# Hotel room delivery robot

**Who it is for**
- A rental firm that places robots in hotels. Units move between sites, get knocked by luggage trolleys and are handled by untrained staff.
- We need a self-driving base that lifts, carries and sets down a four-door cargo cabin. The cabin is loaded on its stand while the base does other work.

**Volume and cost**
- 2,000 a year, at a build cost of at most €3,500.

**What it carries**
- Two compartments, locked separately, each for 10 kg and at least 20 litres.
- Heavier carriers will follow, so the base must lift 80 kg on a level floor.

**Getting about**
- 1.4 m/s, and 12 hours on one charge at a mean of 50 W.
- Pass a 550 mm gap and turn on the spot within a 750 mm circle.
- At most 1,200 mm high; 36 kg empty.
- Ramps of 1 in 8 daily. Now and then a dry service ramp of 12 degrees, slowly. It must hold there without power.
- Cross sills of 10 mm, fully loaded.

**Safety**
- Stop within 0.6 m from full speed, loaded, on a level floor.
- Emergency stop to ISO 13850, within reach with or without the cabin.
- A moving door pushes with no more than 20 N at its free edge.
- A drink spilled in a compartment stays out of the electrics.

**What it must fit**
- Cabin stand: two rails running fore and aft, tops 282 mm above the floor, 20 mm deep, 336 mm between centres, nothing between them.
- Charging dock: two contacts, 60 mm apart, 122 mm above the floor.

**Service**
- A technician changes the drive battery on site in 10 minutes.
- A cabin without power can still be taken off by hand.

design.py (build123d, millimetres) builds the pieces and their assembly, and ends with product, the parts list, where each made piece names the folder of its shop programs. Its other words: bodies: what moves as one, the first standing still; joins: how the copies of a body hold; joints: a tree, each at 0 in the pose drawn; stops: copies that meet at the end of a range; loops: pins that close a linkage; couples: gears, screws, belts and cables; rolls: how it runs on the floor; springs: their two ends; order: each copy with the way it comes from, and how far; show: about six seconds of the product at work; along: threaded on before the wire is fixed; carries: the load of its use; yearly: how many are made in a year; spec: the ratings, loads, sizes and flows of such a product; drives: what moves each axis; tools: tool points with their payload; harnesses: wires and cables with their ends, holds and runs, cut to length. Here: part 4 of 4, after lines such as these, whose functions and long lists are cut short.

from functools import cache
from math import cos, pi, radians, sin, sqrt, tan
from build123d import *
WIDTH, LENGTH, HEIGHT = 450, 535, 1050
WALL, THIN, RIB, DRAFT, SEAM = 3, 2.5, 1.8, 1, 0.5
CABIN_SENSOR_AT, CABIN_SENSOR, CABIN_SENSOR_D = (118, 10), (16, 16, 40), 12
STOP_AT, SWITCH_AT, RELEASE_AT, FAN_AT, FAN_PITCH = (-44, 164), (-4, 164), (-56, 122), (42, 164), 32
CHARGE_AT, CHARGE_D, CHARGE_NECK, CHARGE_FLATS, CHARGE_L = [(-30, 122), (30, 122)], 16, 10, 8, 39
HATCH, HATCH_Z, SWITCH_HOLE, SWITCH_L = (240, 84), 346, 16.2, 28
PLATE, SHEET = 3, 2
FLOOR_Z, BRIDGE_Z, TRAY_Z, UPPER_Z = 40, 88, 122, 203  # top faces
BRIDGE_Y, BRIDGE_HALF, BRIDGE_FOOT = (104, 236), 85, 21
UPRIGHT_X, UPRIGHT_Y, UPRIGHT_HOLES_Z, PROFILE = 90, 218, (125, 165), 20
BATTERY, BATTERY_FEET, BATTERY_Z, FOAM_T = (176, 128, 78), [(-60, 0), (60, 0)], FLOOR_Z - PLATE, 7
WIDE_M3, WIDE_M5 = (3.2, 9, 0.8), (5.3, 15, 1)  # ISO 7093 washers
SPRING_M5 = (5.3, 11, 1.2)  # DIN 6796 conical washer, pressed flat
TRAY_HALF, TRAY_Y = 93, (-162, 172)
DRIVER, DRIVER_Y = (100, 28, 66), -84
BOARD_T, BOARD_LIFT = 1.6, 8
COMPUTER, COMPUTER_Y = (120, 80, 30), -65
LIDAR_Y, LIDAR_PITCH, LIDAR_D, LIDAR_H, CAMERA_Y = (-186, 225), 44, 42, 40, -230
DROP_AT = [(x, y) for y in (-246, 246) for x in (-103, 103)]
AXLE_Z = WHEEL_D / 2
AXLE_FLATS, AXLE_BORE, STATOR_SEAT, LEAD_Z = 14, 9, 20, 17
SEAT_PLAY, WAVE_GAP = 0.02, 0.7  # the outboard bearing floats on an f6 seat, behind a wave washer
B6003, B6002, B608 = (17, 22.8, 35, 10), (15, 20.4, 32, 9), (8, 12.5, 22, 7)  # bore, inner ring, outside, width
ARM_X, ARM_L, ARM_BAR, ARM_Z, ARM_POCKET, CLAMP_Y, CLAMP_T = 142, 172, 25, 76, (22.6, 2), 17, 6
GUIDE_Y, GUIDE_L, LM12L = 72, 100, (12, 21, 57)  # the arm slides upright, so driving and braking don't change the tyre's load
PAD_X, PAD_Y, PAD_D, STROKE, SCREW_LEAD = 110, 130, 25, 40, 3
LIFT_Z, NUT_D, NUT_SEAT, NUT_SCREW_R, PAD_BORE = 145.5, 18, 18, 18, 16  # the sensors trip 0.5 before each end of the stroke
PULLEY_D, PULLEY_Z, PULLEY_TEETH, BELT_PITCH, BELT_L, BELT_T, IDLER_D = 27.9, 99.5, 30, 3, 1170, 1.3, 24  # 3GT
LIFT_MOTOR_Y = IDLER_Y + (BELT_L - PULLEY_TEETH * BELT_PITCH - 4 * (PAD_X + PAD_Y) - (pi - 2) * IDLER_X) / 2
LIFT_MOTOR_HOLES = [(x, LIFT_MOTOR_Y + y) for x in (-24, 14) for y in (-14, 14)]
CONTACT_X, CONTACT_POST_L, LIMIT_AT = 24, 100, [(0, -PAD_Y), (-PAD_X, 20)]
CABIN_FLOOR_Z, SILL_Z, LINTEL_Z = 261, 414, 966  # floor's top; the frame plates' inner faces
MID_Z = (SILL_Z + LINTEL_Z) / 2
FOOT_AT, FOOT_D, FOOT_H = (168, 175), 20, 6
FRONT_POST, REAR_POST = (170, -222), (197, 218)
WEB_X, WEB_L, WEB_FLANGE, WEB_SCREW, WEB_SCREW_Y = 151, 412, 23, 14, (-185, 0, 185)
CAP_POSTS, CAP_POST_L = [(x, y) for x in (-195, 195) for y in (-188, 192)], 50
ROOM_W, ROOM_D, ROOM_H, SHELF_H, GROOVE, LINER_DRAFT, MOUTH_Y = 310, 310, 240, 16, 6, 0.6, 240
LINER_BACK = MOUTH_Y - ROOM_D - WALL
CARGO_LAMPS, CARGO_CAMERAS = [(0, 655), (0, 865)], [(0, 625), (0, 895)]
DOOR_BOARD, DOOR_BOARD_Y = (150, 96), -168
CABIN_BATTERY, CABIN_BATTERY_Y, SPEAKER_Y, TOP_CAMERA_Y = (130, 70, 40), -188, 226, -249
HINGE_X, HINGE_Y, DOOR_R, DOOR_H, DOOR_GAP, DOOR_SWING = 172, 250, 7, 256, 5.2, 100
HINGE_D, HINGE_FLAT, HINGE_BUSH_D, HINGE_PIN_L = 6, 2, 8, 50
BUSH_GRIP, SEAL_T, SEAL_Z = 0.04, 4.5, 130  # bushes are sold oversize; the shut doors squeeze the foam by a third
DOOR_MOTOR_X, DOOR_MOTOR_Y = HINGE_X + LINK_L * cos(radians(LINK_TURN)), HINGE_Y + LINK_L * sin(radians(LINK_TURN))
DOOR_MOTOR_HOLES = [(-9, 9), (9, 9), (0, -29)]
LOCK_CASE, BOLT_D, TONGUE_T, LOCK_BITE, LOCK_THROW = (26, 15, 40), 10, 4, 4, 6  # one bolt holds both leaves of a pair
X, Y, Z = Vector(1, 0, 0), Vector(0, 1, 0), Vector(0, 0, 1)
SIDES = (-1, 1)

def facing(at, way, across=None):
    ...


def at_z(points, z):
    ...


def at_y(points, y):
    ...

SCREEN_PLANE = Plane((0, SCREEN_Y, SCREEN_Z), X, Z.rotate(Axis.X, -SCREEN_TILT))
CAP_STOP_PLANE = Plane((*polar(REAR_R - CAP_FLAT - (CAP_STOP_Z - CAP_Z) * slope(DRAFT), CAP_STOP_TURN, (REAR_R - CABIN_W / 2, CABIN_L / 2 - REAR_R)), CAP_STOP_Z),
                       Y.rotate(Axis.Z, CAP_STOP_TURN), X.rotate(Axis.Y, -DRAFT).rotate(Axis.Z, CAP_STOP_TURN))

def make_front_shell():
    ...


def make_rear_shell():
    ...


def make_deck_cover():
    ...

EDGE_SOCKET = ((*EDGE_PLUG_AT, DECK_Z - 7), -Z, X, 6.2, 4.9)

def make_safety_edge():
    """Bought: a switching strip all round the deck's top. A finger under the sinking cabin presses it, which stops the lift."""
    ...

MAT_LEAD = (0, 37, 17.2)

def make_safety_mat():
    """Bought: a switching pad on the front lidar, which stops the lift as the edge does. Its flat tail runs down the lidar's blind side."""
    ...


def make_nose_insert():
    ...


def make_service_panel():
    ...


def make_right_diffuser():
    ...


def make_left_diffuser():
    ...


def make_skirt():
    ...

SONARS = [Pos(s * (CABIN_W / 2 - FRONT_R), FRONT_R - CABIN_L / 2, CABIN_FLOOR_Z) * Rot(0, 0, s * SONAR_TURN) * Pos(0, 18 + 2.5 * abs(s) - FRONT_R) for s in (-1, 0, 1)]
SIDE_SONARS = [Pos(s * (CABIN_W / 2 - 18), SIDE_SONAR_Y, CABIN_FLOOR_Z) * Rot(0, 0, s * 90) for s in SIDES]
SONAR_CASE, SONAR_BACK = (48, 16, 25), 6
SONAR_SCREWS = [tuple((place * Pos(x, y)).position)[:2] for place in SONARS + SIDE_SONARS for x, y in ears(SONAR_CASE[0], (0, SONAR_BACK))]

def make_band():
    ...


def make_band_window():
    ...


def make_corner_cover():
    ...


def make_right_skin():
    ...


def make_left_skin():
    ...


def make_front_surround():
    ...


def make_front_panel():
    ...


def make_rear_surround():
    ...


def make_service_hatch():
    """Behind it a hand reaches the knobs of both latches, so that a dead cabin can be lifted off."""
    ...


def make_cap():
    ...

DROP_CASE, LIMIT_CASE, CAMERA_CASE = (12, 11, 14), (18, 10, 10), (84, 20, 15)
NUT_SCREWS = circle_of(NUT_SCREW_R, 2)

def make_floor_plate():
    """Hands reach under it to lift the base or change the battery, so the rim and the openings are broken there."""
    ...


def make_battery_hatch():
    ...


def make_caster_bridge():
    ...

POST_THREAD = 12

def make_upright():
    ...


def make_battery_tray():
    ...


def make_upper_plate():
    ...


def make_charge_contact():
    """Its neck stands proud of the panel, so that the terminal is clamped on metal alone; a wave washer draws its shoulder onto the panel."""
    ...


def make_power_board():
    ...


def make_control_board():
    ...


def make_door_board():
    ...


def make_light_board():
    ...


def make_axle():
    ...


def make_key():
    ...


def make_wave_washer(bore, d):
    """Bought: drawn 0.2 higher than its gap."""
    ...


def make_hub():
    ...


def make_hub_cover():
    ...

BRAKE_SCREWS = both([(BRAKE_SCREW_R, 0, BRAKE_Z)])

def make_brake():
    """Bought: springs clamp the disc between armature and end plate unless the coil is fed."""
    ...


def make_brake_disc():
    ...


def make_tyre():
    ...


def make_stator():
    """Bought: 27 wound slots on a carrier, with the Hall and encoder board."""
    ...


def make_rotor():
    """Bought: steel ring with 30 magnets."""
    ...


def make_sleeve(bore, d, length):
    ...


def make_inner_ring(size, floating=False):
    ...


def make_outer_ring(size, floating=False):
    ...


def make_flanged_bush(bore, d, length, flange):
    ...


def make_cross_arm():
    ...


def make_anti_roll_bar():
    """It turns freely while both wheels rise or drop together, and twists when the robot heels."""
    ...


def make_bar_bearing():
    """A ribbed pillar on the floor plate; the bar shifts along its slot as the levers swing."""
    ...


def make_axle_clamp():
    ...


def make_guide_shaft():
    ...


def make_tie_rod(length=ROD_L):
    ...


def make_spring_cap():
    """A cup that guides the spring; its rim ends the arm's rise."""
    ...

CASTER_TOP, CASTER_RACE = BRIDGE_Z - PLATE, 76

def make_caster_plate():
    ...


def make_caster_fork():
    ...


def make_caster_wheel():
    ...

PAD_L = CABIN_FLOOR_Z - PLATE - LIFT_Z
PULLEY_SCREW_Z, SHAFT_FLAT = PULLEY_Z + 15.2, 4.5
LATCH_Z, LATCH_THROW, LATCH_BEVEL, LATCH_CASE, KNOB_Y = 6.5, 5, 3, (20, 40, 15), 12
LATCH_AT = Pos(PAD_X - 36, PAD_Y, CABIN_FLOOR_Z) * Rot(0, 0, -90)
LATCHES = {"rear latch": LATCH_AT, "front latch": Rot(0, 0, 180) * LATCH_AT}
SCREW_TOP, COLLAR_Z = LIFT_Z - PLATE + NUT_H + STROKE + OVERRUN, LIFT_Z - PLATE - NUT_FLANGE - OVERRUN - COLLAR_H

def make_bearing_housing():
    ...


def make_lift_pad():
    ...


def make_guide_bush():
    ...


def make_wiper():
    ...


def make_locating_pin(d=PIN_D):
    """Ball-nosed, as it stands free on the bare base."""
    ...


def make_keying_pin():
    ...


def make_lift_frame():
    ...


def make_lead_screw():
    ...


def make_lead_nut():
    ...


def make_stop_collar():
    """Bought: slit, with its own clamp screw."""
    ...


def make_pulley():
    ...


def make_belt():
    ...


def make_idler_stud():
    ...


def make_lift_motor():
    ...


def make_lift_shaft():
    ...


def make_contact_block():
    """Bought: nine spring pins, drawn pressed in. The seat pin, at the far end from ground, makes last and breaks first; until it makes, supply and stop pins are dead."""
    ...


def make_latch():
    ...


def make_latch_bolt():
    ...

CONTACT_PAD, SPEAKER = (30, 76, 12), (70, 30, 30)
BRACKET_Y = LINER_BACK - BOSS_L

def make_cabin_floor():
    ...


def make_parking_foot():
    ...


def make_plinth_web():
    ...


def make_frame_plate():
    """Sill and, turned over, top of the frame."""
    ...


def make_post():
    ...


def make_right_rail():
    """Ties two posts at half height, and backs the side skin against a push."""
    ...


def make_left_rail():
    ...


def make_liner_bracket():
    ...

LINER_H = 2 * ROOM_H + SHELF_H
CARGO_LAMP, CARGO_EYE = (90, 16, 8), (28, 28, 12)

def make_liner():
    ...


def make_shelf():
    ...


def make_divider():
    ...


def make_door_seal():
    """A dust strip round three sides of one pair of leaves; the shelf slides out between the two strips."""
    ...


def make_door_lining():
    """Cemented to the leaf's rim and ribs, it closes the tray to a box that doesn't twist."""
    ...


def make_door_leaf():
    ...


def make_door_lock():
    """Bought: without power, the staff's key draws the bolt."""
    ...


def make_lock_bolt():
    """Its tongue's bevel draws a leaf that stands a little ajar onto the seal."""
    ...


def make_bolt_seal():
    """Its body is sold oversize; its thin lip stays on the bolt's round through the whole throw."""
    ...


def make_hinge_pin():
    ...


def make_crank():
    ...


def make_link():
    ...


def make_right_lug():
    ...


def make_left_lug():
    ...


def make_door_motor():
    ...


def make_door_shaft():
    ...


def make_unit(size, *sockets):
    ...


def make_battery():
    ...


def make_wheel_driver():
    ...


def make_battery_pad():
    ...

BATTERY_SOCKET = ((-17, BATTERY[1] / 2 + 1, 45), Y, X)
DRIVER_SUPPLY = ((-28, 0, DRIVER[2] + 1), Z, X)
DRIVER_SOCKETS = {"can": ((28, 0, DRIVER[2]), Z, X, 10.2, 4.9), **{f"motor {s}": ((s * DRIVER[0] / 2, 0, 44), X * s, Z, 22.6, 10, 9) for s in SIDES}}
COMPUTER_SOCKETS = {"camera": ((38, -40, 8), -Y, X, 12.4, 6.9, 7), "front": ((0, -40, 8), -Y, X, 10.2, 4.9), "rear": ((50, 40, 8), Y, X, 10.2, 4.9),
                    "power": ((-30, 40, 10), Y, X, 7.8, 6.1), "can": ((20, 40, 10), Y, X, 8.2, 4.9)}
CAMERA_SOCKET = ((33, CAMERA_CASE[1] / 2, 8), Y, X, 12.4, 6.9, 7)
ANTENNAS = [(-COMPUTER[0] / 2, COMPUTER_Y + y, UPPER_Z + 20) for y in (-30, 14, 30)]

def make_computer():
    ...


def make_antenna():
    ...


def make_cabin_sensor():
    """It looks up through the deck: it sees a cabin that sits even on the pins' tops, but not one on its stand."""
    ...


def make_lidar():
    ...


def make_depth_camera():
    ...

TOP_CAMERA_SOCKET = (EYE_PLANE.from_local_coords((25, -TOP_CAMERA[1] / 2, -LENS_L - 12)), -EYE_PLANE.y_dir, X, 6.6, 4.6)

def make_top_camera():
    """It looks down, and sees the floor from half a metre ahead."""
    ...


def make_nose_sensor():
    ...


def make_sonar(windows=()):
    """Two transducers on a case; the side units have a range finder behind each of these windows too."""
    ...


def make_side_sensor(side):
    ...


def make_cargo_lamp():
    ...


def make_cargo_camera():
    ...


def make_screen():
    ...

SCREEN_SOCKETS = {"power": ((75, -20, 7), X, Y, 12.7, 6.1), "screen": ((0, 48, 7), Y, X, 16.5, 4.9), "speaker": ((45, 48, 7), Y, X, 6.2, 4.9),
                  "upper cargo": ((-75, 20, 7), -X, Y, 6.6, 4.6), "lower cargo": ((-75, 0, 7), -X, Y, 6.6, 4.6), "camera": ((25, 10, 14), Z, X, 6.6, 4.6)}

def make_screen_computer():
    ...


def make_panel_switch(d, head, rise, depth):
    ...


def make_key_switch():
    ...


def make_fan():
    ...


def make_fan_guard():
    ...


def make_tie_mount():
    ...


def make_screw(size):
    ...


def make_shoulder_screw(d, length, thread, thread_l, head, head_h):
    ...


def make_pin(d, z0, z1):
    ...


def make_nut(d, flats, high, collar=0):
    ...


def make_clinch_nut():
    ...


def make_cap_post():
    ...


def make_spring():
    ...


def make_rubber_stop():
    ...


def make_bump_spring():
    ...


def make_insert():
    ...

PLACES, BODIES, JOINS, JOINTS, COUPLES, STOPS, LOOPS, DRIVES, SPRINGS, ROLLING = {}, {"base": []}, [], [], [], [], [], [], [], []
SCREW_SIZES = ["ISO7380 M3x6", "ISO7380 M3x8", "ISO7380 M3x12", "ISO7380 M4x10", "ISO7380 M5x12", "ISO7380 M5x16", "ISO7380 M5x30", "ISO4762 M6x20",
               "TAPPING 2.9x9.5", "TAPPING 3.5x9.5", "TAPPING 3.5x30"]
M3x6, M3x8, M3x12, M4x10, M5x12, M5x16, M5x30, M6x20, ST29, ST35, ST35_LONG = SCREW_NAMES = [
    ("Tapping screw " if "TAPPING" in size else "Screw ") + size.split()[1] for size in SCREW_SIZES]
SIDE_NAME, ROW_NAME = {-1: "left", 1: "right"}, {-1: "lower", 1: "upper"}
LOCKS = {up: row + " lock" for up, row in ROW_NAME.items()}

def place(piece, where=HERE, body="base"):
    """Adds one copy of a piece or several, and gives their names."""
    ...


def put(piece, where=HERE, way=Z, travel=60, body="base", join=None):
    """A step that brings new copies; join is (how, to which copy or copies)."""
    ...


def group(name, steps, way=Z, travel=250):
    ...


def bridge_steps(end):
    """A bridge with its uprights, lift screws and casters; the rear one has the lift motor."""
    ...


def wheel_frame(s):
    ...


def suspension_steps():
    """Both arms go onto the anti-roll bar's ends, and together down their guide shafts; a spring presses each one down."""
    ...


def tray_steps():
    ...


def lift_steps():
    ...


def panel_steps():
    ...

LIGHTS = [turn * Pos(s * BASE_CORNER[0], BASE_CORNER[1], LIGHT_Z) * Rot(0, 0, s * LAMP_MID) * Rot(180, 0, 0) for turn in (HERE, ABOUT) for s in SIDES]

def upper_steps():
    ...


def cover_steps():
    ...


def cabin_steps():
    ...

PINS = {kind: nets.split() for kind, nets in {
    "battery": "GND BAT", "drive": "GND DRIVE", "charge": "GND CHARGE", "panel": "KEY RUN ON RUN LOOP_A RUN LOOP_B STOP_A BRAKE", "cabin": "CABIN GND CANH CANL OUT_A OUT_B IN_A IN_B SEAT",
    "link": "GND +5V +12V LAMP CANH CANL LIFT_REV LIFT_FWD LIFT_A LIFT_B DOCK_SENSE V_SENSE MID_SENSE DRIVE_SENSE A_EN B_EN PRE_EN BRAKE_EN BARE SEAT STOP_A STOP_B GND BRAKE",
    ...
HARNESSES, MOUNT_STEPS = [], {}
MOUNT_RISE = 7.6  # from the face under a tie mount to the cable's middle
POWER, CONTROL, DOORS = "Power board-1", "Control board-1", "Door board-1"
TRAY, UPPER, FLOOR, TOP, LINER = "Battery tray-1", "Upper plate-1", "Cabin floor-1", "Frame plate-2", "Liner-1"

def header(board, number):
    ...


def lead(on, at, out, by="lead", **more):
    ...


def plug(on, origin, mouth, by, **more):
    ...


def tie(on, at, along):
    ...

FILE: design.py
def mount(on, at, up, along):
    """A tie on a mount that is stuck to this face of a copy."""
    stuck = put("Tie mount", facing(at, up, along), up, 10, next(body for body, names in BODIES.items() if on in names), ("glue", on))
    MOUNT_STEPS.setdefault(on, []).append(stuck)
    return tie(stuck["put"][0], Vector(at) + up * MOUNT_RISE, along)


def colours(nets):
    signals = iter(("yellow", "green", "blue", "white", "orange", "brown", "grey", "violet", "pink") * 3)
    return ["black" if net == "GND" else "red" if net[0] == "+" or net in ("BAT", "DRIVE", "CHARGE", "CABIN") else next(signals) for net in nets]


def harness(name, after, ends, runs, wires, cover):
    """In a run, a hold stands as itself; one that two runs share is their branch."""
    holds = []
    for item in (item for run in runs for item in run):
        if isinstance(item, dict) and item not in holds:
            holds.append(item)
    ways = [[f"h{holds.index(item)}" if isinstance(item, dict) else list(item) if isinstance(item, tuple) else item for item in run] for run in runs]
    HARNESSES.append({"name": name, "after": after, "ends": ends, "holds": {f"h{k}": hold for k, hold in enumerate(holds)},
                      "runs": [{"via": way, "cover": cover} if cover else way for way in ways], "wires": wires})


def cable(name, after, kind, start, *way, tag="", heavy=(), fine="AWG26", cover="twisted"):
    """Wires from one end, pin for pin, to the last item of the way; heavy: how many of them carry power, their size and amps."""
    nets = [net.format(tag) for net in PINS[kind]]
    sizes = [heavy[1:] if heavy and k < heavy[0] else (fine, 0.5) for k in range(len(nets))]  # fine wires count at the most that any of them carries
    wires = [[net, f"a.{k}", f"b.{k}", f"{size} {colour}", amps] for k, (net, colour, (size, amps)) in enumerate(zip(nets, colours(nets), sizes), 1)]
    harness(name, after, {"a": start, "b": way[-1]}, [["a", *way[:-1], "b"]], wires, cover)


def spaced(length, holds):
    return [item for hold in holds for item in (length, hold)][1:]


def on_tray(x, y):
    return mount(TRAY, (x, y, TRAY_Z), Z, Y)


def under_plate(x, y, along=Y):
    return mount(UPPER, (x, y, UPPER_Z - PLATE), -Z, along)


def wire_chassis():
    driver, after = (0, DRIVER_Y, FLOOR_Z), "@tray"
    cable("Battery", "@battery", "battery", plug("Battery-1", (0, 0, BATTERY_Z), BATTERY_SOCKET, "XT60"), 150, (-17, 95, 120), (-17, 78, 178), header(POWER, 1), heavy=(2, "AWG12 silicone", 18), cover="braid")
    cable("Drive supply", after, "drive", plug("Wheel driver-1", driver, DRIVER_SUPPLY, "XT60"), 100, (-26, -84, 155), (-13, -72, 176), header(POWER, 2), heavy=(2, "AWG14 silicone", 12), cover=None)
    cable("Drive bus", after, "driver", plug("Wheel driver-1", driver, DRIVER_SOCKETS["can"], "JST PH 4"), 95, (29, -82, 140), (35, -66, 158), header(CONTROL, 2))
    cable("Lift motor", after, "motor", lead("Lift motor-1", (-70, LIFT_MOTOR_Y - 19.5, CASTER_TOP - 17), -Y, fitted_in_place=True), 75, mount("Floor plate-1", (-40, 122, FLOOR_Z), Z, Y), 170,
          (-40, 88, 70), (-40, 86, 135), (-40, 73, 158), header(POWER, 5), tag="LIFT", heavy=(2, "AWG22", 2))
    cable("Lift down", after, "switch", lead("Lift sensor-1", (0, LIMIT_CASE[1] / 2 - PAD_Y, 134), Y), 145, (8, -104, 138), (30, -86, 168), (48, -52, 165), header(CONTROL, 6), tag="LIFT_DOWN")
    cable("Nose sensor", "@nose", "serial", lead("Nose sensor-1", (0, -245, 130), Y), 110, on_tray(36, -150), 130, (52, -95, 150), (61, -64, 158), header(CONTROL, 8))
    for k, s in enumerate(SIDES, 1):
        side = SIDE_NAME[s]
        cable(f"Hub motor {side}", "Wheel driver-1", "hub", lead(f"Stator-{k}", (wheel_frame(s) * Pos(0, 33, LEAD_Z)).position, -Z), 188, (s * 186, 0, 88), (s * 178, 0, AXLE_Z), (s * 129, 0, AXLE_Z),
              (s * 108, -25, 72), mount("Floor plate-1", (s * 100, -72, FLOOR_Z), Z, Y), 75, (s * 90, -92, 66), (s * 77, -86, 83),
              plug("Wheel driver-1", driver, DRIVER_SOCKETS[f"motor {s}"], "Mini-Fit 2x5", fitted_in_place=True), heavy=(3, "AWG20 PTFE", 6), fine="AWG28 PTFE", cover="braid")
        cable(f"Brake {side}", after, "brake", lead(f"Brake-{k}", (s * (ARM_X + ARM_BAR / 2), 36, 69), X * -s), 90, (s * 115, 36, 60), mount(TRAY, (s * TRAY_HALF, 38, 100), X * s, Z),
              58, (s * 94, 40, 130), (s * 86, 42, 145), header(POWER, 12) if s < 0 else header(CONTROL, 11), fine="AWG24 silicone")
    drops = [(lead(f"Drop sensor-{k}", (x, y, FLOOR_Z + DROP_CASE[2]), Z), 80, (x, end * (BRIDGE_Y[1] + 5), BRIDGE_Z), tie(f"Upright-{upright}", (x, end * UPRIGHT_Y, 114), Z))
             for k, ((x, y), end, upright) in enumerate(zip(DROP_AT, (-1, -1, 1, 1), (2, 1, 3, 4)), 1)]
    cable("Drop left", after, "switch", *drops[0], 105, (-102, -200, 138), on_tray(-60, -150), 65, mount(TRAY, (-20, -114, TRAY_Z), Z, X), 130, (40, -104, 134), (52, -74, 152), header(CONTROL, 4), tag="DROP_L")
    cable("Drop right", after, "switch", *drops[1], 100, (102, -200, 138), on_tray(69, -150), 98, (69, -75, 148), header(CONTROL, 5), tag="DROP_R")
    cable("Drop rear left", after, "switch", *drops[2], 100, (-102, 200, 138), on_tray(-79, 150), 90, mount(TRAY, (-20, 114, TRAY_Z), Z, X), 130, (40, 104, 134), (52, 74, 152), header(CONTROL, 12), tag="DROP_RL")
    cable("Drop rear right", after, "switch", *drops[3], 100, (102, 200, 138), on_tray(79, 150), 98, (69, 75, 148), header(CONTROL, 13), tag="DROP_RR")
    cable("Board link", "Control board-1", "link", header(POWER, 10), 55, (27, -22, 158), header(CONTROL, 1), cover=None)
    cable("Cabin supply", "@lift frame", "cabin", lead("Contact block-1", (8, PAD_Y, LIFT_Z + CONTACT_POST_L - 6), -Z), 37, tie("Contact post-2", (CONTACT_X - 7, PAD_Y, 205), Z), 162, (17, 105, 170), (17, 50, 175),
          header(POWER, 6), heavy=(2, "AWG22 silicone", 2), fine="AWG24 silicone", cover="braid")


def wire_service_panel():
    y, after = UPRIGHT_Y + PROFILE / 2, "@service panel"
    fork = on_tray(-62, 160)
    ends = {name: lead(piece, *at_y([at], y + THIN - depth), -Y, "solder", pitch=4)
            for name, piece, at, depth in (("stop", "Stop button-1", STOP_AT, 32), ("key", "Main switch-1", SWITCH_AT, SWITCH_L), ("release", "Release switch-1", RELEASE_AT, SWITCH_L))}
    pins = ("key.1", "key.2", "release.2", "stop.1", "stop.2", "stop.3", "stop.4", "release.3", "release.4")
    wires = [[net, pin, f"b.{k}", f"AWG24 {colour}", 0.3] for k, (net, colour, pin) in enumerate(zip(PINS["panel"], colours(PINS["panel"]), pins), 1)]
    harness("Switches", after, {**ends, "b": header(POWER, 4)}, [["stop", 65, (-58, 182, 148), fork], ["key", 90, (-25, 180, 145), fork], ["release", 42, fork], [fork, 112, (-62, 105, 135), (-62, 74, 150), "b"]],
            [*wires, ["RUN", "release.1", "key.2", "AWG24 green", 0.3]], None)
    fork = on_tray(2, PAD_Y)
    ends = {pole: lead(f"Charge contact-{k}", (x, y - WAVE_GAP - WIDE_M5[2], z), Z, "ring M5", row=list(-Y)) for k, (pole, (x, z)) in enumerate(zip(("minus", "plus"), CHARGE_AT), 1)}
    harness("Charging", after, {**ends, "b": header(POWER, 3)}, [["minus", 114, (-20, 208, 142), fork], ["plus", 114, (20, 208, 138), fork], [fork, 106, (2, 100, 136), (2, 78, 168), "b"]],
            [["GND", "minus.1", "b.1", "AWG16 silicone black", 8], ["CHARGE", "plus.1", "b.2", "AWG16 silicone red", 8]], None)
    cable("Fan", after, "12 V", lead("Fan-1", (FAN_AT[0] + 20, y - 5, FAN_AT[1] - 12), X), 80, (70, 200, 140), on_tray(60, 160), 140, (52, 105, 135), (26, 56, 152), header(POWER, 11))


def wire_upper_plate():
    computer, after, z = (0, COMPUTER_Y, UPPER_Z), "Safety mat-1", UPPER_Z + 8
    for k, light in enumerate(LIGHTS, 1):
        s, end = [1 if v > 0 else -1 for v in tuple(light.position)[:2]]
        cable(f"Corner light {k}", after, "lamp", {**header(f"Light board-{k}", 1), "after": f"Light board-{k}"}, 80, (s * 146, end * 212, 174), under_plate(s * 112, end * 185, X), 100,
              under_plate(s * 70, end * 110), 125 - 15 * end, (s * 76, 16 + end * 34, 165), header(POWER if s < 0 else CONTROL, 8 + (s > 0) + (end > 0)))
    cable("Lift up", after, "switch", lead("Lift sensor-2", (LIMIT_CASE[1] / 2 - PAD_X, LIMIT_AT[1][1], 194), X), 70, under_plate(-60, -22, X), 145, (10, 0, 180), header(CONTROL, 7), tag="LIFT_UP")
    cable("Computer supply", after, "computer", plug("Computer-1", computer, COMPUTER_SOCKETS["power"], "JST XH 2"), 100, (-34, 6, 200), header(POWER, 7), heavy=(2, "AWG22", 2))
    cable("Safety edge", after, "edge", plug("Safety edge-1", (0, 0, 0), EDGE_SOCKET, "JST PH 2"), 125, (74, -108, 214), mount(UPPER, (80, -45, UPPER_Z), Z, Y), 122, (76, 5, 207), header(CONTROL, 14), tag="EDGE")
    cable("Safety mat", after, "edge", lead("Safety mat-1", Vector(0, LIDAR_Y[0], UPPER_Z) + MAT_LEAD, Y), 150, (15, -130, 226), (60, -116, 224), (92, -95, 216), mount(UPPER, (100, -60, UPPER_Z), Z, Y), 149,
          (88, -8, 212), (62, 14, 190), header(CONTROL, 15), tag="MAT")
    cable("Cabin sensor", after, "switch", lead("Cabin sensor-1", Vector(*CABIN_SENSOR_AT, UPPER_Z + 22) - X * (CABIN_SENSOR[0] / 2), -X), 120, (82, 28, 212), header(CONTROL, 16), tag="CLEAR")
    cable("Computer bus", after, "can", plug("Computer-1", computer, COMPUTER_SOCKETS["can"], "JST PH 3"), 105, (28, 4, 200), header(CONTROL, 3))
    cable("Front lidar", after, "serial", lead("Lidar-1", (0, LIDAR_Y[0] + 25, z), Y), 65, (-12, -134, z + 4), plug("Computer-1", computer, COMPUTER_SOCKETS["front"], "JST PH 4"))
    cable("Rear lidar", after, "serial", lead("Lidar-2", (0, LIDAR_Y[1] - 25, z), -Y), 100, mount(UPPER, (62, 135, UPPER_Z), Z, Y), 95, mount(UPPER, (100, 55, UPPER_Z), Z, Y), 100,
          plug("Computer-1", computer, COMPUTER_SOCKETS["rear"], "JST PH 4"))
    ends = {"a": plug("Depth camera-1", (0, CAMERA_Y, UPPER_Z), CAMERA_SOCKET, "USB-C"), "b": plug("Computer-1", computer, COMPUTER_SOCKETS["camera"], "USB-C")}
    HARNESSES.append({"name": "Depth camera", "after": after, "ends": ends, "runs": [["a", 80, "b"]], "cables": [{"kind": "USB cable", "d": 3.5, "from": "a", "to": "b", "amps": 0.5}]})


def on_web(s, y, z, along=Y):
    return mount(f"Plinth web-{(s + 3) // 2}", (s * (WEB_X - SHEET / 2), y, z), X * -s, along)


def on_top(x, y):
    return mount(TOP, (x, y, LINTEL_Z + PLATE), Z, Y)


def on_liner(x, z):
    return mount(LINER, (x, LINER_BACK, z), -Y, Z)


def up_to_board(s, slot, number, length=122):
    """Tied to the web, up through the sill's cable way, and over to a header on the door board's side."""
    y = 17 * slot - 197
    return on_web(s, y, 384, Z), length, (s * 132, y, SILL_Z), (s * 92, y, SILL_Z + 38), header(DOORS, number)


def wire_plinth():
    after, floor = "@sill", CABIN_FLOOR_Z

    def sonar(name, at):
        return lead(name, (at * Pos(0, SONAR_BACK + SONAR_CASE[1] / 2, 18)).position, Plane(at).y_dir)

    def along_floor(s):
        return *spaced(86, [on_web(s, y, 286) for y in (60, -25, -110)]), 130

    cable("Cabin pack", after, "pack", lead("Cabin battery-1", (-58, CABIN_BATTERY_Y + 8, floor + CABIN_BATTERY[2]), Z), 135, *up_to_board(-1, 1, 2), heavy=(3, "AWG22", 2.5))
    cable("Cabin contacts", after, "cabin", lead("Contact pad-1", (-CONTACT_PAD[1] / 2, PAD_Y, floor + 7), -X), 145, *along_floor(-1), *up_to_board(-1, 2, 1), heavy=(2, "AWG22", 2), cover="braid")
    cable("Rear latch", after, "latch", lead("Latch-1", LATCH_AT.position + (-12, 0, LATCH_CASE[2]), Z), 130, (90, 110, 300), *along_floor(1), *up_to_board(1, 2, 12), tag="TOP_B", fine="AWG24")
    cable("Front latch", after, "latch", lead("Latch-2", LATCHES["front latch"].position + (12, 0, LATCH_CASE[2]), Z), 150, *up_to_board(-1, 5, 16, 150), tag="IN_B", fine="AWG24")
    cable("Lower lock", "Door lock-1", "bolt", lead("Door lock-1", (0, HINGE_Y - LOCK_CASE[1] / 2, SILL_Z - 35), -Y), 118, mount("Frame plate-1", (78, 182, SILL_Z - PLATE), -Z, Y), 148,
          on_web(1, 63, 372), 132, on_web(1, -63, 372), 65, *up_to_board(1, 5, 17, 150), tag="LOWER_LOCK", fine="AWG24")
    cable("Sonar middle", after, "bus", sonar("Sonar-2", SONARS[1]), 120, (20, -227, 279), (70, -227, 274), mount(FLOOR, (100, -205, floor), Z, X), 150, *up_to_board(1, 1, 9))
    for k, s in enumerate(SIDES):
        side, motor_z = SIDE_NAME[s], SILL_Z - PLATE - 12.6
        cable(f"Sonar {side}", after, "bus", sonar(f"Sonar-{2 + s}", SONARS[1 + s]), 125, *up_to_board(s, 0, 7 + k))
        cable(f"Side sensor {side}", after, "bus", sonar(("Left side sensor-1", "Side sensor-1")[k], SIDE_SONARS[k]), 104,
              mount(f"Plinth web-{k + 1}", (s * (WEB_X + SHEET / 2), -63, 322), X * s, Y), 122, (s * WEB_X, -126, 334), *up_to_board(s, 3, 10 + k))
        cable(f"Lower {side} door", after, "motor", lead(f"Door motor-{k + 1}", (s * DOOR_MOTOR_X, DOOR_MOTOR_Y - 72, motor_z), -Y), 115, on_web(s, 63, 392), 136, on_web(s, -63, 352), 85,
              *up_to_board(s, 4, 3 + k), tag=f"LOWER_{side.upper()}", cover="braid")


def wire_head():
    after, top = "@liner", LINTEL_Z + PLATE

    def port(name, by):
        return plug("Screen computer-1", (0, DOOR_BOARD_Y, LINTEL_Z + BOARD_LIFT), SCREEN_SOCKETS[name], by)

    for k, s in enumerate(SIDES):
        side, post = SIDE_NAME[s], [tie(f"Post-{k + 1}", (s * (FRONT_POST[0] - 12.5), FRONT_POST[1], z), Z) for z in range(920, 470, -110)]
        cable(f"Upper {side} door", "@lintel", "motor", lead(f"Door motor-{k + 3}", (s * DOOR_MOTOR_X, DOOR_MOTOR_Y - 72, top + 12.6), -Y), 105, *spaced(101, [on_top(s * 151, y) for y in (80, -20, -120)]), 145,
              (s * 130, -186, 966), *spaced(111, post), 148, (s * 130, -216, 455), (s * 60, -211, 452), header(DOORS, 5 + k), tag=f"UPPER_{side.upper()}", cover="braid")
    cable("Screen supply", after, "screen", port("power", "JST XH 4"), 148, (104, -165, 962), *spaced(136, [on_liner(100, z) for z in range(920, 510, -135)]), 125, header(DOORS, 15), heavy=(2, "AWG22", 1))
    lamps = [lead(f"Cargo lamp-{k}", (x, BRACKET_Y - 5, z - CARGO_LAMP[1] / 2), -Z) for k, x, (_, z) in zip((1, 2), (35, -30), CARGO_LAMPS)]
    cable("Lower lamp", after, "lamp", lamps[0], 115, on_liner(20, 540), 130, header(DOORS, 13))
    cable("Upper lamp", after, "lamp", lamps[1], 115, *spaced(121, [on_liner(-70, z) for z in (760, 640, 520)]), 120, header(DOORS, 14))
    eyes = [lead(f"Cargo camera-{k}", (x, BRACKET_Y - CARGO_EYE[2], z), -Y) for k, (x, z) in enumerate(CARGO_CAMERAS, 1)]
    cable("Lower camera", after, "usb", eyes[0], 150, *spaced(121, [on_liner(-120, z) for z in (680, 800, 920)]), 140, (-112, -155, 964), port("lower cargo", "JST GH 4"), fine="AWG28")
    cable("Upper camera", after, "usb", eyes[1], 130, on_liner(-100, 920), 115, (-104, -132, 964), port("upper cargo", "JST GH 4"), fine="AWG28")
    fork, pins = on_top(-169, 110), ("stop.1", "stop.2", "stop.3", "stop.4", "stop.5", "stop.6", "lock.1", "lock.2")
    ends = {"stop": lead("Top stop button-1", CAP_STOP_PLANE.offset(-SWITCH_L).origin, -CAP_STOP_PLANE.z_dir, "solder", pitch=3),
            "lock": lead("Door lock-2", (-LOCK_CASE[0] / 2, HINGE_Y, top + 35), -X), "b": header(DOORS, 18)}
    trunk = [*spaced(91, [fork, on_top(-169, 20), on_top(-169, -70)]), 150, (-136, -122, 968), *spaced(136, [on_liner(-140, z) for z in (920, 785, 650)]), 148, on_liner(-95, 515), 148, "b"]
    harness("Head", "Door lock-2", ends, [["stop", 148, (-150, 185, 1005), fork], ["lock", 105, (-62, 230, 995), on_top(-70, 182), 148, (-120, 145, 992), fork], trunk],
            [[net, pin, f"b.{k}", f"AWG24 {colour}", 0.3] for k, (net, colour, pin) in enumerate(zip(PINS["head"], colours(PINS["head"]), pins), 1)], "braid")
    cable("Speaker", after, "speaker", lead("Speaker-1", (25, SPEAKER_Y - SPEAKER[1] / 2, top + 8), -Y), 45, on_top(45, 180), 270, on_top(45, -82), 38, port("speaker", "JST PH 2"))
    cable("Top camera", after, "usb", plug("Top camera-1", (0, 0, 0), TOP_CAMERA_SOCKET, "JST GH 4"), 115, (45, -200, 1002), port("camera", "JST GH 4"), fine="AWG28")
    ends = {"a": lead("Screen-1", SCREEN_PLANE.from_local_coords((0, -55, -7)), -Z), "b": port("screen", "DF13 2x10")}
    HARNESSES.append({"name": "Screen", "after": after, "ends": ends, "runs": [["a", 230, [-20, 10, 995], [-50, -50, 990], "b"]], "cables": [{"kind": "LVDS cable", "d": 3.5, "from": "a", "to": "b", "amps": 0.4}]})


def with_mounts(steps):
    """The same steps, with the tie mounts stuck on right after the copy that carries them."""
    done = []
    for s in steps:
        done.append({**s, "steps": with_mounts(s["steps"])} if "group" in s else s)
        done += [stuck for name in s.get("put", []) for stuck in MOUNT_STEPS.get(name, [])]
    return done

BASE_STEPS = [put("Floor plate"), *suspension_steps(), *bridge_steps(-1), *bridge_steps(1), {"put": place("Belt"), "in_place": "wound"},  # an endless belt, laid over the pulleys with the motor slid in
              *tray_steps(), *lift_steps(), *panel_steps(), *upper_steps(), *cover_steps()]
STEPS = [*cabin_steps(), *group("base", BASE_STEPS, -Z, 60)]
STEPS[-1]["aside"] = {"Latch bolt-1": [-LATCH_THROW, 0, 0], "Latch bolt-2": [LATCH_THROW, 0, 0]}  # the pins' noses push the bolts back
for wire_up in (wire_chassis, wire_service_panel, wire_upper_plate, wire_plinth, wire_head):
    wire_up()
ORDER = with_mounts(STEPS)


# ---- The product
STEEL, FREE_STEEL = "mild steel S235", "free-cutting steel 11SMnPb30"
ALU_SHEET, ALU_BAR, EXTRUDED = "aluminium 5052-H32", "aluminium 6061-T6", "aluminium 6063-T6"
WHITE, BLUE, BLACK, GREEN, OPAL, BRIGHT = "#f4f2ee plastic", "#0a3380 plastic", "black plastic", "green plastic", "#bfeaff plastic", "aluminium"
HUB_MOTOR = "frameless outer-rotor brushless motor 24 V 150 W, 122x22, with Hall and encoder board"
CASTER = "swivel castor, 65 mm wheel, 40 kg"
LEAD_SCREW = "lead screw Tr12x3 with machined end and bronze flange nut"
LIFT_MOTOR = "worm gear motor 24 V 45 W, 31:1, 200 rpm, 1.3 N m, with encoder"
DOOR_MOTOR = "worm gear motor 24 V 5 W, 200:1, 1 N m, with 1.5 N m slip clutch and two Hall end sensors"
LATCH = "solenoid bolt 24 V 5 W, spring return, 5 mm, bevelled, with a bolt-shot contact and a hand-release knob that stays drawn"
LOCK = "solenoid lock 24 V 5 W, spring return, 6 mm, with key override"
BRAKE = "spring-applied brake 90x16, 6 N m, 24 V 2 W held off"
IDLER = "ball-bearing belt idler 24x12 on an M5 stud"
PITCH = {3: 0.5, 4: 0.7, 5: 0.8, 6: 1, 8: 1.25, 16: 1, 22: 1}


def thread(male, d, start, run):
    return {"male": male, "d": d, "pitch": PITCH[d], "from": list(start), "to": list(Vector(start) + run)}


def made(name, material, finish, **more):
    return name, {"folder": name.lower().replace(" ", "_").replace("-", "_"), "material": material, "finish": finish, **more}


def bought(name, what, finish=None, grams=None, **more):
    return name, {"bought": what, **({"finish": finish, "grams": grams} if finish else {}), **more}


def copies(name, piece):
    return [where * piece for where in PLACES[name]]


if __name__ == "__main__":
    assembly = Compound(children=[
        *copies("Floor plate", make_floor_plate()),  # Floor plate
        *copies("Battery hatch", make_battery_hatch()),  # Battery hatch
        *copies("Caster bridge", make_caster_bridge()),  # Caster bridge
        *copies("Upright", make_upright()),  # Upright
        *copies("Battery tray", make_battery_tray()),  # Battery tray
        *copies("Upper plate", make_upper_plate()),  # Upper plate
        *copies("Battery pad", make_battery_pad()),  # Battery pad
        *copies("Skirt", make_skirt()),  # Skirt
        *copies("Front shell", make_front_shell()),  # Front shell
        *copies("Rear shell", make_rear_shell()),  # Rear shell
        *copies("Deck cover", make_deck_cover()),  # Deck cover
        *copies("Nose insert", make_nose_insert()),  # Nose insert
        *copies("Service panel", make_service_panel()),  # Service panel
        *copies("Right diffuser", make_right_diffuser()),  # Right diffuser
        *copies("Left diffuser", make_left_diffuser()),  # Left diffuser
        *copies("Charge contact", make_charge_contact()),  # Charge contact
        *copies("Contact washer", make_wave_washer(CHARGE_NECK + 0.3, WIDE_M5[1] - 0.4)),  # Contact washer
        *copies("Power board", make_power_board()),  # Power board
        *copies("Control board", make_control_board()),  # Control board
        *copies("Door board", make_door_board()),  # Door board
        *copies("Light board", make_light_board()),  # Light board
        *copies("Axle", make_axle()),  # Axle
        *copies("Hub", make_hub()),  # Hub
        *copies("Hub cover", make_hub_cover()),  # Hub cover
        *copies("Tyre", make_tyre()),  # Tyre
        *copies("Stator", make_stator()),  # Stator
        *copies("Rotor", make_rotor()),  # Rotor
        *copies("Key", make_key()),  # Key
        *copies("Grommet", make_flanged_bush(6.5, AXLE_BORE + 0.1, 6, 10.6)),  # Grommet
        *copies("Encoder ring", make_sleeve(45, 56, 7)),  # Encoder ring
        *copies("Inboard bearing outer", make_outer_ring(B6003)),  # Inboard bearing outer
        *copies("Inboard bearing inner", make_inner_ring(B6003)),  # Inboard bearing inner
        *copies("Outboard bearing outer", make_outer_ring(B6002, True)),  # Outboard bearing outer
        *copies("Outboard bearing inner", make_inner_ring(B6002, True)),  # Outboard bearing inner
        *copies("Wave washer", make_wave_washer(B6002[0] + 0.3, STATOR_SEAT - 0.6)),  # Wave washer
        *copies("Brake", make_brake()),  # Brake
        *copies("Brake disc", make_brake_disc()),  # Brake disc
        *copies("Cross arm", make_cross_arm()),  # Cross arm
        *copies("Axle clamp", make_axle_clamp()),  # Axle clamp
        *copies("Tie rod", make_tie_rod()),  # Tie rod
        *copies("Spring cap", make_spring_cap()),  # Spring cap
        *copies("Spring", make_spring()),  # Spring
        *copies("Rubber stop", make_rubber_stop()),  # Rubber stop
        *copies("Bump spring", make_bump_spring()),  # Bump spring
        *copies("Anti-roll bar", make_anti_roll_bar()),  # Anti-roll bar
        *copies("Bar bearing", make_bar_bearing()),  # Bar bearing
        *copies("Guide shaft", make_guide_shaft()),  # Guide shaft
        *copies("Ball bush", make_sleeve(LM12L[0], LM12L[1] - 0.03, LM12L[2])),  # Ball bush
        *copies("Caster plate", make_caster_plate()),  # Caster plate
        *copies("Caster fork", make_caster_fork()),  # Caster fork
        *copies("Caster wheel", make_caster_wheel()),  # Caster wheel
        *copies("Bearing housing", make_bearing_housing()),  # Bearing housing
        *copies("Lift frame", make_lift_frame()),  # Lift frame
        *copies("Lift pad", make_lift_pad()),  # Lift pad
        *copies("Guide bush", make_guide_bush()),  # Guide bush
        *copies("Wiper", make_wiper()),  # Wiper
        *copies("Locating pin", make_locating_pin()),  # Locating pin
        *copies("Keying pin", make_keying_pin()),  # Keying pin
        *copies("Lift bearing outer", make_outer_ring(B608)),  # Lift bearing outer
        *copies("Lift bearing inner", make_inner_ring(B608)),  # Lift bearing inner
        *copies("Lead screw", make_lead_screw()),  # Lead screw
        *copies("Stop collar", make_stop_collar()),  # Stop collar
        *copies("Lead nut", make_lead_nut()),  # Lead nut
        *copies("Pulley", make_pulley()),  # Pulley
        *copies("Belt", make_belt()),  # Belt
        *copies("Idler stud", make_idler_stud()),  # Idler stud
        *copies("Idler", make_sleeve(8.1, IDLER_D, 12)),  # Idler
        *copies("Lift motor", make_lift_motor()),  # Lift motor
        *copies("Lift motor shaft", make_lift_shaft()),  # Lift motor shaft
        *copies("Lift sensor", make_unit(LIMIT_CASE)),  # Lift sensor
        *copies("Safety edge", make_safety_edge()),  # Safety edge
        *copies("Safety mat", make_safety_mat()),  # Safety mat
        *copies("Cabin sensor", make_cabin_sensor()),  # Cabin sensor
        *copies("Contact post", make_tie_rod(CONTACT_POST_L)),  # Contact post
        *copies("Contact block", make_contact_block()),  # Contact block
        *copies("Contact pad", make_unit(CONTACT_PAD)),  # Contact pad
        *copies("Latch", make_latch()),  # Latch
        *copies("Latch bolt", make_latch_bolt()),  # Latch bolt
        *copies("Battery", make_battery()),  # Battery
        *copies("Wheel driver", make_wheel_driver()),  # Wheel driver
        *copies("Drop sensor", make_unit(DROP_CASE)),  # Drop sensor
        *copies("Computer", make_computer()),  # Computer
        *copies("Antenna", make_antenna()),  # Antenna
        *copies("Lidar", make_lidar()),  # Lidar
        *copies("Depth camera", make_depth_camera()),  # Depth camera
        *copies("Nose sensor", make_nose_sensor()),  # Nose sensor
        *copies("Stop button", make_panel_switch(22, 36, 26, 32)),  # Stop button
        *copies("Stop button nut", make_nut(22, 27, 4)),  # Stop button nut
        *copies("Main switch", make_panel_switch(16, 13, 6, SWITCH_L)),  # Main switch
        *copies("Release switch", make_key_switch()),  # Release switch
        *copies("Top stop button", make_panel_switch(16, 29, 14, SWITCH_L)),  # Top stop button
        *copies("Main switch nut", make_nut(16, 19, 3)),  # Main switch nut
        *copies("Fan", make_fan()),  # Fan
        *copies("Fan guard", make_fan_guard()),  # Fan guard
        *copies("Cabin floor", make_cabin_floor()),  # Cabin floor
        *copies("Parking foot", make_parking_foot()),  # Parking foot
        *copies("Plinth web", make_plinth_web()),  # Plinth web
        *copies("Frame plate", make_frame_plate()),  # Frame plate
        *copies("Post", make_post()),  # Post
        *copies("Right rail", make_right_rail()),  # Right rail
        *copies("Left rail", make_left_rail()),  # Left rail
        *copies("Liner bracket", make_liner_bracket()),  # Liner bracket
        *copies("Band", make_band()),  # Band
        *copies("Band window", make_band_window()),  # Band window
        *copies("Corner cover", make_corner_cover()),  # Corner cover
        *copies("Right skin", make_right_skin()),  # Right skin
        *copies("Left skin", make_left_skin()),  # Left skin
        *copies("Front surround", make_front_surround()),  # Front surround
        *copies("Front panel", make_front_panel()),  # Front panel
        *copies("Rear surround", make_rear_surround()),  # Rear surround
        *copies("Service hatch", make_service_hatch()),  # Service hatch
        *copies("Cap", make_cap()),  # Cap
        *copies("Liner", make_liner()),  # Liner
        *copies("Shelf", make_shelf()),  # Shelf
        *copies("Divider", make_divider()),  # Divider
        *copies("Door seal", make_door_seal()),  # Door seal
        *copies("Door leaf", make_door_leaf()),  # Door leaf
        *copies("Door lining", make_door_lining()),  # Door lining
        *copies("Hinge pin", make_hinge_pin()),  # Hinge pin
        *copies("Crank", make_crank()),  # Crank
        *copies("Link", make_link()),  # Link
        *copies("Right lug", make_right_lug()),  # Right lug
        *copies("Left lug", make_left_lug()),  # Left lug
        *copies("Hinge bush", make_flanged_bush(HINGE_D, HINGE_BUSH_D + BUSH_GRIP, 5, 12)),  # Hinge bush
        *copies("Middle pin", make_pin(HINGE_D, 0, 14)),  # Middle pin
        *copies("Link screw", make_shoulder_screw(4, 3.2, 3, 4, 7, 1.8)),  # Link screw
        *copies("Door motor", make_door_motor()),  # Door motor
        *copies("Door motor shaft", make_door_shaft()),  # Door motor shaft
        *copies("Door lock", make_door_lock()),  # Door lock
        *copies("Lock bolt", make_lock_bolt()),  # Lock bolt
        *copies("Bolt seal", make_bolt_seal()),  # Bolt seal
        *copies("Sonar", make_sonar()),  # Sonar
        *copies("Side sensor", make_side_sensor(1)),  # Side sensor
        *copies("Left side sensor", make_side_sensor(-1)),  # Left side sensor
        *copies("Cabin battery", make_unit(CABIN_BATTERY)),  # Cabin battery
        *copies("Cargo lamp", make_cargo_lamp()),  # Cargo lamp
        *copies("Cargo camera", make_cargo_camera()),  # Cargo camera
        *copies("Top camera", make_top_camera()),  # Top camera
        *copies("Screen", make_screen()),  # Screen
        *copies("Screen computer", make_screen_computer()),  # Screen computer
        *copies("Speaker", make_unit(SPEAKER)),  # Speaker
        *copies("Cap post", make_cap_post()),  # Cap post
        *copies("Tie mount", make_tie_mount()),  # Tie mount
        *copies("Insert", make_insert()),  # Insert
        *copies("Clinch nut", make_clinch_nut()),  # Clinch nut
        *copies("Standoff", make_sleeve(3, 4.2, BOARD_LIFT)),  # Standoff
        *copies("Lock nut M5", make_nut(5, 8, 4.7, 1.5)),  # Lock nut M5
        *copies("Wide washer M5", make_sleeve(*WIDE_M5)),  # Wide washer M5
        *copies("Wide washer M3", make_sleeve(*WIDE_M3)),  # Wide washer M3
        *copies("Washer M5", make_sleeve(5.3, 10, 1)),  # Washer M5
        *copies("Spring washer M5", make_sleeve(*SPRING_M5)),  # Spring washer M5
        *copies("Set screw M4", make_pin(4, -5, 0)),  # Set screw M4
        *copies("Set screw M3", make_pin(3, -4, 0)),  # Set screw M3
        *copies("Screw M3x6", make_screw("ISO7380 M3x6")),  # Screw M3x6
        *copies("Screw M3x8", make_screw("ISO7380 M3x8")),  # Screw M3x8
        *copies("Screw M3x12", make_screw("ISO7380 M3x12")),  # Screw M3x12
        *copies("Screw M4x10", make_screw("ISO7380 M4x10")),  # Screw M4x10
        *copies("Screw M5x12", make_screw("ISO7380 M5x12")),  # Screw M5x12
        *copies("Screw M5x16", make_screw("ISO7380 M5x16")),  # Screw M5x16
        *copies("Screw M5x30", make_screw("ISO7380 M5x30")),  # Screw M5x30
        *copies("Screw M6x20", make_screw("ISO4762 M6x20")),  # Screw M6x20
        *copies("Tapping screw 2.9x9.5", make_screw("TAPPING 2.9x9.5")),  # Tapping screw 2.9x9.5
        *copies("Tapping screw 3.5x9.5", make_screw("TAPPING 3.5x9.5")),  # Tapping screw 3.5x9.5
        *copies("Tapping screw 3.5x30", make_screw("TAPPING 3.5x30")),  # Tapping screw 3.5x30
    ])

LEAVES = [f"{row} {side} door" for side in SIDE_NAME.values() for row in ROW_NAME.values()]
product = {
    "name": "Hotel room delivery robot",
    "yearly": 2000,
    "pieces": dict([
        made("Floor plate", STEEL, "black paint"),
        made("Battery hatch", ALU_SHEET, "black paint"),
        made("Caster bridge", STEEL, "black paint"),
        made("Upright", EXTRUDED, BRIGHT),
        made("Battery tray", ALU_SHEET, BRIGHT),
        made("Upper plate", ALU_SHEET, BRIGHT),
        made("Battery pad", "foam", "black rubber"),
        made("Skirt", "TPE", "black rubber"),
        made("Front shell", "PC-ABS", WHITE),
        made("Rear shell", "PC-ABS", WHITE),
        made("Deck cover", "ABS", "#c9cad0 plastic"),
        made("Nose insert", "PC-ABS", WHITE),
        made("Service panel", "PC-ABS V0", BLACK),
        made("Right diffuser", "PC", OPAL),
        made("Left diffuser", "PC", OPAL),
        made("Charge contact", "brass C360", "nickel"),
        bought("Contact washer", "wave washer 10.3x14.6x0.25", "blackened steel", 0.2, material="spring steel", flexible=True),
        made("Power board", "FR4", GREEN),
        made("Control board", "FR4", GREEN),
        made("Door board", "FR4", GREEN),
        made("Light board", "FR4", WHITE),
        made("Axle", "steel C45", "blackened steel"),
        made("Hub", "aluminium A380", BRIGHT),
        made("Hub cover", "aluminium A380", BRIGHT),
        made("Tyre", "rubber NR", "black rubber"),
        bought("Stator", HUB_MOTOR, "copper", 950),
        bought("Rotor", HUB_MOTOR, "steel", 470),
        bought("Key", "parallel key DIN 6885 B 4x4x8", "steel", 1, material="steel C45"),
        bought("Grommet", "push-in cable grommet 6.5x9", "black rubber", 0.2, material="rubber"),
        bought("Encoder ring", "magnetic encoder ring 45x56x7, 64 poles", BLACK, 22),
        bought("Inboard bearing outer", "BEARING 6003"),
        bought("Inboard bearing inner", "BEARING 6003"),
        bought("Outboard bearing outer", "BEARING 6002"),
        bought("Outboard bearing inner", "BEARING 6002"),
        bought("Wave washer", "wave washer 15.3x19.4x0.25", "blackened steel", 0.2, material="spring steel", flexible=True),
        bought("Brake", BRAKE, "zinc steel", 480, threads=[thread(False, 5, p, Z * 7) for p in BRAKE_SCREWS]),
        bought("Brake disc", BRAKE, BLACK, 18),
        made("Cross arm", ALU_BAR, BRIGHT),
        made("Axle clamp", STEEL, "zinc steel"),
        made("Tie rod", FREE_STEEL, "zinc steel"),
        made("Spring cap", ALU_BAR, BRIGHT),
        made("Spring", "spring steel", "blackened steel"),
        made("Rubber stop", "rubber EPDM", "black rubber"),
        made("Bump spring", "rubber EPDM", "black rubber"),
        made("Anti-roll bar", "alloy steel 42CrMo4", "blackened steel"),
        made("Bar bearing", "acetal (POM)", BLACK),
        bought("Guide shaft", f"hardened and ground linear shaft 12x{GUIDE_L}, one end tapped M6", "steel", 84, threads=[thread(False, 6, (0, 0, 0), Z * 20)]),
        bought("Ball bush", "linear ball bush LM12LUU", "steel", 80),
        bought("Caster plate", CASTER, "zinc steel", 100),
        bought("Caster fork", CASTER, "zinc steel", 95),
        bought("Caster wheel", CASTER, "grey rubber", 65),
        made("Bearing housing", ALU_BAR, BRIGHT),
        made("Lift frame", ALU_SHEET, BRIGHT),
        made("Lift pad", ALU_BAR, BRIGHT, threads=[thread(False, 8, (0, 0, PAD_L), -Z * 19)]),
        made("Guide bush", "acetal (POM)", BLACK),
        made("Wiper", "felt", "grey felt"),
        *[made(pin, "steel C45", "blackened steel", threads=[thread(True, 8, (0, 0, -3), -Z * 11)]) for pin in ("Locating pin", "Keying pin")],
        bought("Lift bearing outer", "BEARING 608"),
        bought("Lift bearing inner", "BEARING 608"),
        bought("Lead screw", LEAD_SCREW, "steel", 88, threads=[thread(False, 5, (0, 0, BRIDGE_Z + 0.1), Z * 12), thread(False, 5, (0, 0, SCREW_TOP), -Z * 12)]),
        bought("Stop collar", "threaded clamp collar Tr12x3, 28x11", BRIGHT, 16),
        bought("Lead nut", LEAD_SCREW, "bronze", 70, threads=[thread(False, 3, p, -Z * 5) for p in at_z(NUT_SCREWS, 0)]),
        bought("Pulley", "timing pulley 3GT, 30 teeth, bore 10", BRIGHT, 21, threads=[thread(False, 4, (5, 0, PULLEY_SCREW_Z - PULLEY_Z), X * 5)]),
        bought("Belt", f"timing belt {BELT_L}-3GT-9", "black rubber", 26, material="rubber"),
        bought("Idler stud", IDLER, "zinc steel", 17, threads=[thread(False, 5, (0, 0, BRIDGE_Z), Z * 10.5)]),
        bought("Idler", IDLER, BRIGHT, 16),
        bought("Lift motor", LIFT_MOTOR, "zinc steel", 350, threads=[thread(False, 4, p, -Z * 9) for p in at_z(LIFT_MOTOR_HOLES, CASTER_TOP)]),
        bought("Lift motor shaft", LIFT_MOTOR, "steel", 32),
        bought("Lift sensor", "reflective photo sensor 5 V, switches at 5 mm", BLACK, 8),
        bought("Safety edge", "pressure-sensitive safety edge 10x4, self-adhesive, with 8k2 end resistor", "#c9cad0 plastic", 60),
        bought("Safety mat", "pressure-sensitive switching pad 40x4, self-adhesive, with 8k2 end resistor", BLACK, 6),
        bought("Cabin sensor", "photo sensor 5 V with background suppression, switches at 30 mm, output high when clear", BLACK, 14),
        bought("Contact post", f"round aluminium spacer 8x{CONTACT_POST_L}, tapped M5 at both ends", BRIGHT, 12,
               threads=[thread(False, 5, (0, 0, 0), Z * POST_THREAD), thread(False, 5, (0, 0, CONTACT_POST_L), -Z * POST_THREAD)]),
        bought("Contact block", "spring contact block, 9 poles, 5 A, one pin making last", BLACK, 18),
        bought("Contact pad", "contact pad block, 9 poles, 5 A", BLACK, 25),
        bought("Latch", LATCH, "zinc steel", 55),
        bought("Latch bolt", LATCH, "steel", 8),
        bought("Battery", "lithium battery pack 25.2 V 24 Ah with BMS protection and thermistor", "#23406e plastic", 3000),
        bought("Wheel driver", "two-axis servo driver 24 V, 2 x 15 A peak, CAN, with quick-stop input", "black paint", 260),
        bought("Drop sensor", "infrared drop sensor 5 V", BLACK, 4),
        bought("Computer", "navigation computer 12 V 15 W with Wi-Fi, 4G and LoRa", "black paint", 330, threads=[thread(False, 6, (x, y - COMPUTER_Y, z - UPPER_Z), X * 7) for x, y, z in ANTENNAS]),
        bought("Antenna", "screw-in stub antenna", BLACK, 6, threads=[thread(True, 6, (0, 0, 0), -Z * 5)]),
        bought("Lidar", "lidar 5 V 2 W, 25 m", BLACK, 90),
        bought("Depth camera", "depth camera 5 V 2 W, USB", "#7d7470 plastic", 55),
        bought("Nose sensor", "docking and floor sensor 5 V", "#6b5f5c plastic", 35),
        bought("Stop button", "emergency stop button 22 mm, latching, 2 NC, 24 V 3 A", "red plastic", 38, threads=[thread(True, 22, (0, 0, 0), -Z * 12)]),
        bought("Stop button nut", "panel nut M22x1", BLACK, 2, threads=[thread(False, 22, (0, 0, 0), Z * 4)]),
        bought("Main switch", "latching push switch 16 mm, 24 V 3 A", "steel", 18, threads=[thread(True, 16, (0, 0, 0), -Z * 12)]),
        bought("Release switch", "key switch 16 mm, 1 NC and 1 NO, 24 V 3 A, key trapped when turned", "steel", 22, threads=[thread(True, 16, (0, 0, 0), -Z * 12)]),
        bought("Top stop button", "emergency stop button 16 mm, latching, 3 NC, 24 V 1 A", "red plastic", 20, threads=[thread(True, 16, (0, 0, 0), -Z * 12)]),
        bought("Main switch nut", "panel nut M16x1", "steel", 3, threads=[thread(False, 16, (0, 0, 0), Z * 3)]),
        bought("Fan", "fan 40x10, 12 V 1 W", BLACK, 14),
        bought("Fan guard", "finger guard 40x40", BLACK, 2, material="ABS"),
        made("Cabin floor", ALU_SHEET, BRIGHT),
        bought("Parking foot", f"screw-on nylon glide {FOOT_D}x{FOOT_H}", BLACK, 2, material="PA6"),
        made("Plinth web", ALU_SHEET, BRIGHT),
        made("Frame plate", ALU_SHEET, BRIGHT),
        made("Post", EXTRUDED, BRIGHT),
        made("Right rail", ALU_SHEET, BRIGHT),
        made("Left rail", ALU_SHEET, BRIGHT),
        made("Liner bracket", ALU_SHEET, BRIGHT),
        made("Band", "PC-ABS", WHITE),
        made("Band window", "PC", "#55504e plastic"),
        made("Corner cover", "ABS", BLUE),
        made("Right skin", "ABS", BLUE),
        made("Left skin", "ABS", BLUE),
        made("Front surround", "ABS", WHITE),
        made("Front panel", "ABS", BLUE),
        made("Rear surround", "ABS", BLUE),
        made("Service hatch", "ABS", BLUE),
        made("Cap", "PC-ABS", WHITE),
        made("Liner", "ABS", WHITE),
        made("Shelf", "ABS", WHITE),
        made("Divider", "ABS", WHITE),
        made("Door seal", "foam", "black rubber"),
        made("Door leaf", "PC-ABS", BLUE),
        made("Door lining", "ABS", WHITE),
        made("Hinge pin", FREE_STEEL, "zinc steel"),
        made("Crank", "zinc", "zinc"),
        made("Link", "PA6-GF30", BLACK),
        made("Right lug", STEEL, "zinc steel"),
        made("Left lug", STEEL, "zinc steel"),
        bought("Hinge bush", "flanged plain bush 6x8x5", "grey plastic", 0.3, material="acetal (POM)"),
        bought("Middle pin", "ISO2338 6x14"),
        bought("Link screw", "low-head shoulder screw 4x3.2 M3", "steel", 1, threads=[thread(True, 3, (0, 0, -3.2), -Z * 4)]),
        bought("Door motor", DOOR_MOTOR, "zinc steel", 155, threads=[thread(False, 3, p, Z * 7) for p in at_z(DOOR_MOTOR_HOLES, 0)]),
        bought("Door motor shaft", DOOR_MOTOR, "steel", 6),
        bought("Door lock", LOCK, "zinc steel", 65),
        bought("Lock bolt", LOCK, "steel", 25),
        bought("Bolt seal", "push-in lip seal for a 10 mm rod and a 13 mm hole", "black rubber", 0.4, material="rubber"),
        bought("Sonar", "ultrasonic range sensor 5 V, RS-485", BLACK, 18),
        bought("Side sensor", "side range sensor 5 V, ultrasonic and infrared, RS-485, right hand", BLACK, 40),
        bought("Left side sensor", "side range sensor 5 V, ultrasonic and infrared, RS-485, left hand", BLACK, 40),
        bought("Cabin battery", "lithium battery pack 21.6 V 7 Ah with charger, BMS protection and thermistor", "#23406e plastic", 640),
        bought("Cargo lamp", "LED lamp 12 V 1 W", WHITE, 14),
        bought("Cargo camera", "cargo camera 5 V, USB", BLACK, 14),
        bought("Top camera", "floor-watching depth camera 5 V 2 W, USB", BLACK, 45),
        bought("Screen", "touchscreen 10.1 inch 1920x1080, 12 V 4 W", "#3d9bf5 plastic", 290),
        bought("Screen computer", "Android screen computer 12 V 5 W with amplifier", GREEN, 120),
        bought("Speaker", "box speaker 4 ohm 3 W", BLACK, 55),
        bought("Cap post", "aluminium hex spacer M4x50, male and female", BRIGHT, 7.4, threads=[thread(False, 4, (0, 0, 0), Z * 10), thread(True, 4, (0, 0, CAP_POST_L), Z * 6)]),
        bought("Tie mount", "self-adhesive cable tie mount 16x16", WHITE, 0.5, material="ABS"),
        bought("Insert", "INSERT M4x6"),
        bought("Clinch nut", "CLINCH M4"),
        bought("Standoff", f"STANDOFF M3x{BOARD_LIFT}"),
        bought("Lock nut M5", "ISO7040 M5"),
        bought("Wide washer M5", "washer ISO 7093 M5", "zinc steel", 1.2),
        bought("Wide washer M3", "washer ISO 7093 M3", "zinc steel", 0.3),
        bought("Washer M5", "ISO7089 M5"),
        bought("Spring washer M5", "conical spring washer DIN 6796 M5", "zinc steel", 0.7),
        bought("Set screw M4", "ISO4026 M4x5"),
        bought("Set screw M3", "ISO4026 M3x4"),
        *[bought(name, size) for name, size in zip(SCREW_NAMES, SCREW_SIZES)],
    ]),
    "bodies": BODIES,
    "joins": JOINS,
    "joints": sorted(JOINTS, key=lambda joint: joint["name"] not in ("lift", "cabin")),
    "stops": STOPS,
    "loops": LOOPS,
    "couples": COUPLES,
    "springs": SPRINGS,
    "drives": DRIVES,
    "rolls": {"along": [0, -1, 0], "wheels": ROLLING},
    "tools": [{"on": "Shelf-1", "at": [0, MOUTH_Y - ROOM_D / 2, MID_Z + SHELF_H / 2], "payload_kg": 10},
              {"on": "Liner-1", "at": [0, MOUTH_Y - ROOM_D / 2, MID_Z - LINER_H / 2], "payload_kg": 10}],
    "carries": [{"on": ["Shelf-1"], "newtons": 98}, {"on": ["Liner-1"], "newtons": 98}],
    "harnesses": HARNESSES,
    "order": ORDER,
    "show": [{"light": True, "seconds": 0.3}, {"move": {"roll": 500}, "seconds": 1.5}, {"move": dict.fromkeys(LOCKS.values(), LOCK_THROW), "seconds": 0.2},
             {"move": dict.fromkeys(LEAVES, DOOR_SWING), "seconds": 1.1}, {"move": dict.fromkeys(LEAVES, 0), "seconds": 1.1},
             {"move": {"lift": STROKE, **dict.fromkeys(LATCHES, LATCH_THROW), **dict.fromkeys(LOCKS.values(), 0)}, "seconds": 0.9}, {"move": {"lift": 0, **dict.fromkeys(LATCHES, 0)}, "seconds": 0.9}],
    "spec": {"size": [WIDTH, LENGTH, HEIGHT], "grams": 36000, "volts": 25.2, "watts": 50, "run_hours": 12},  # watts: the mean over a shift; a slope takes 300
}
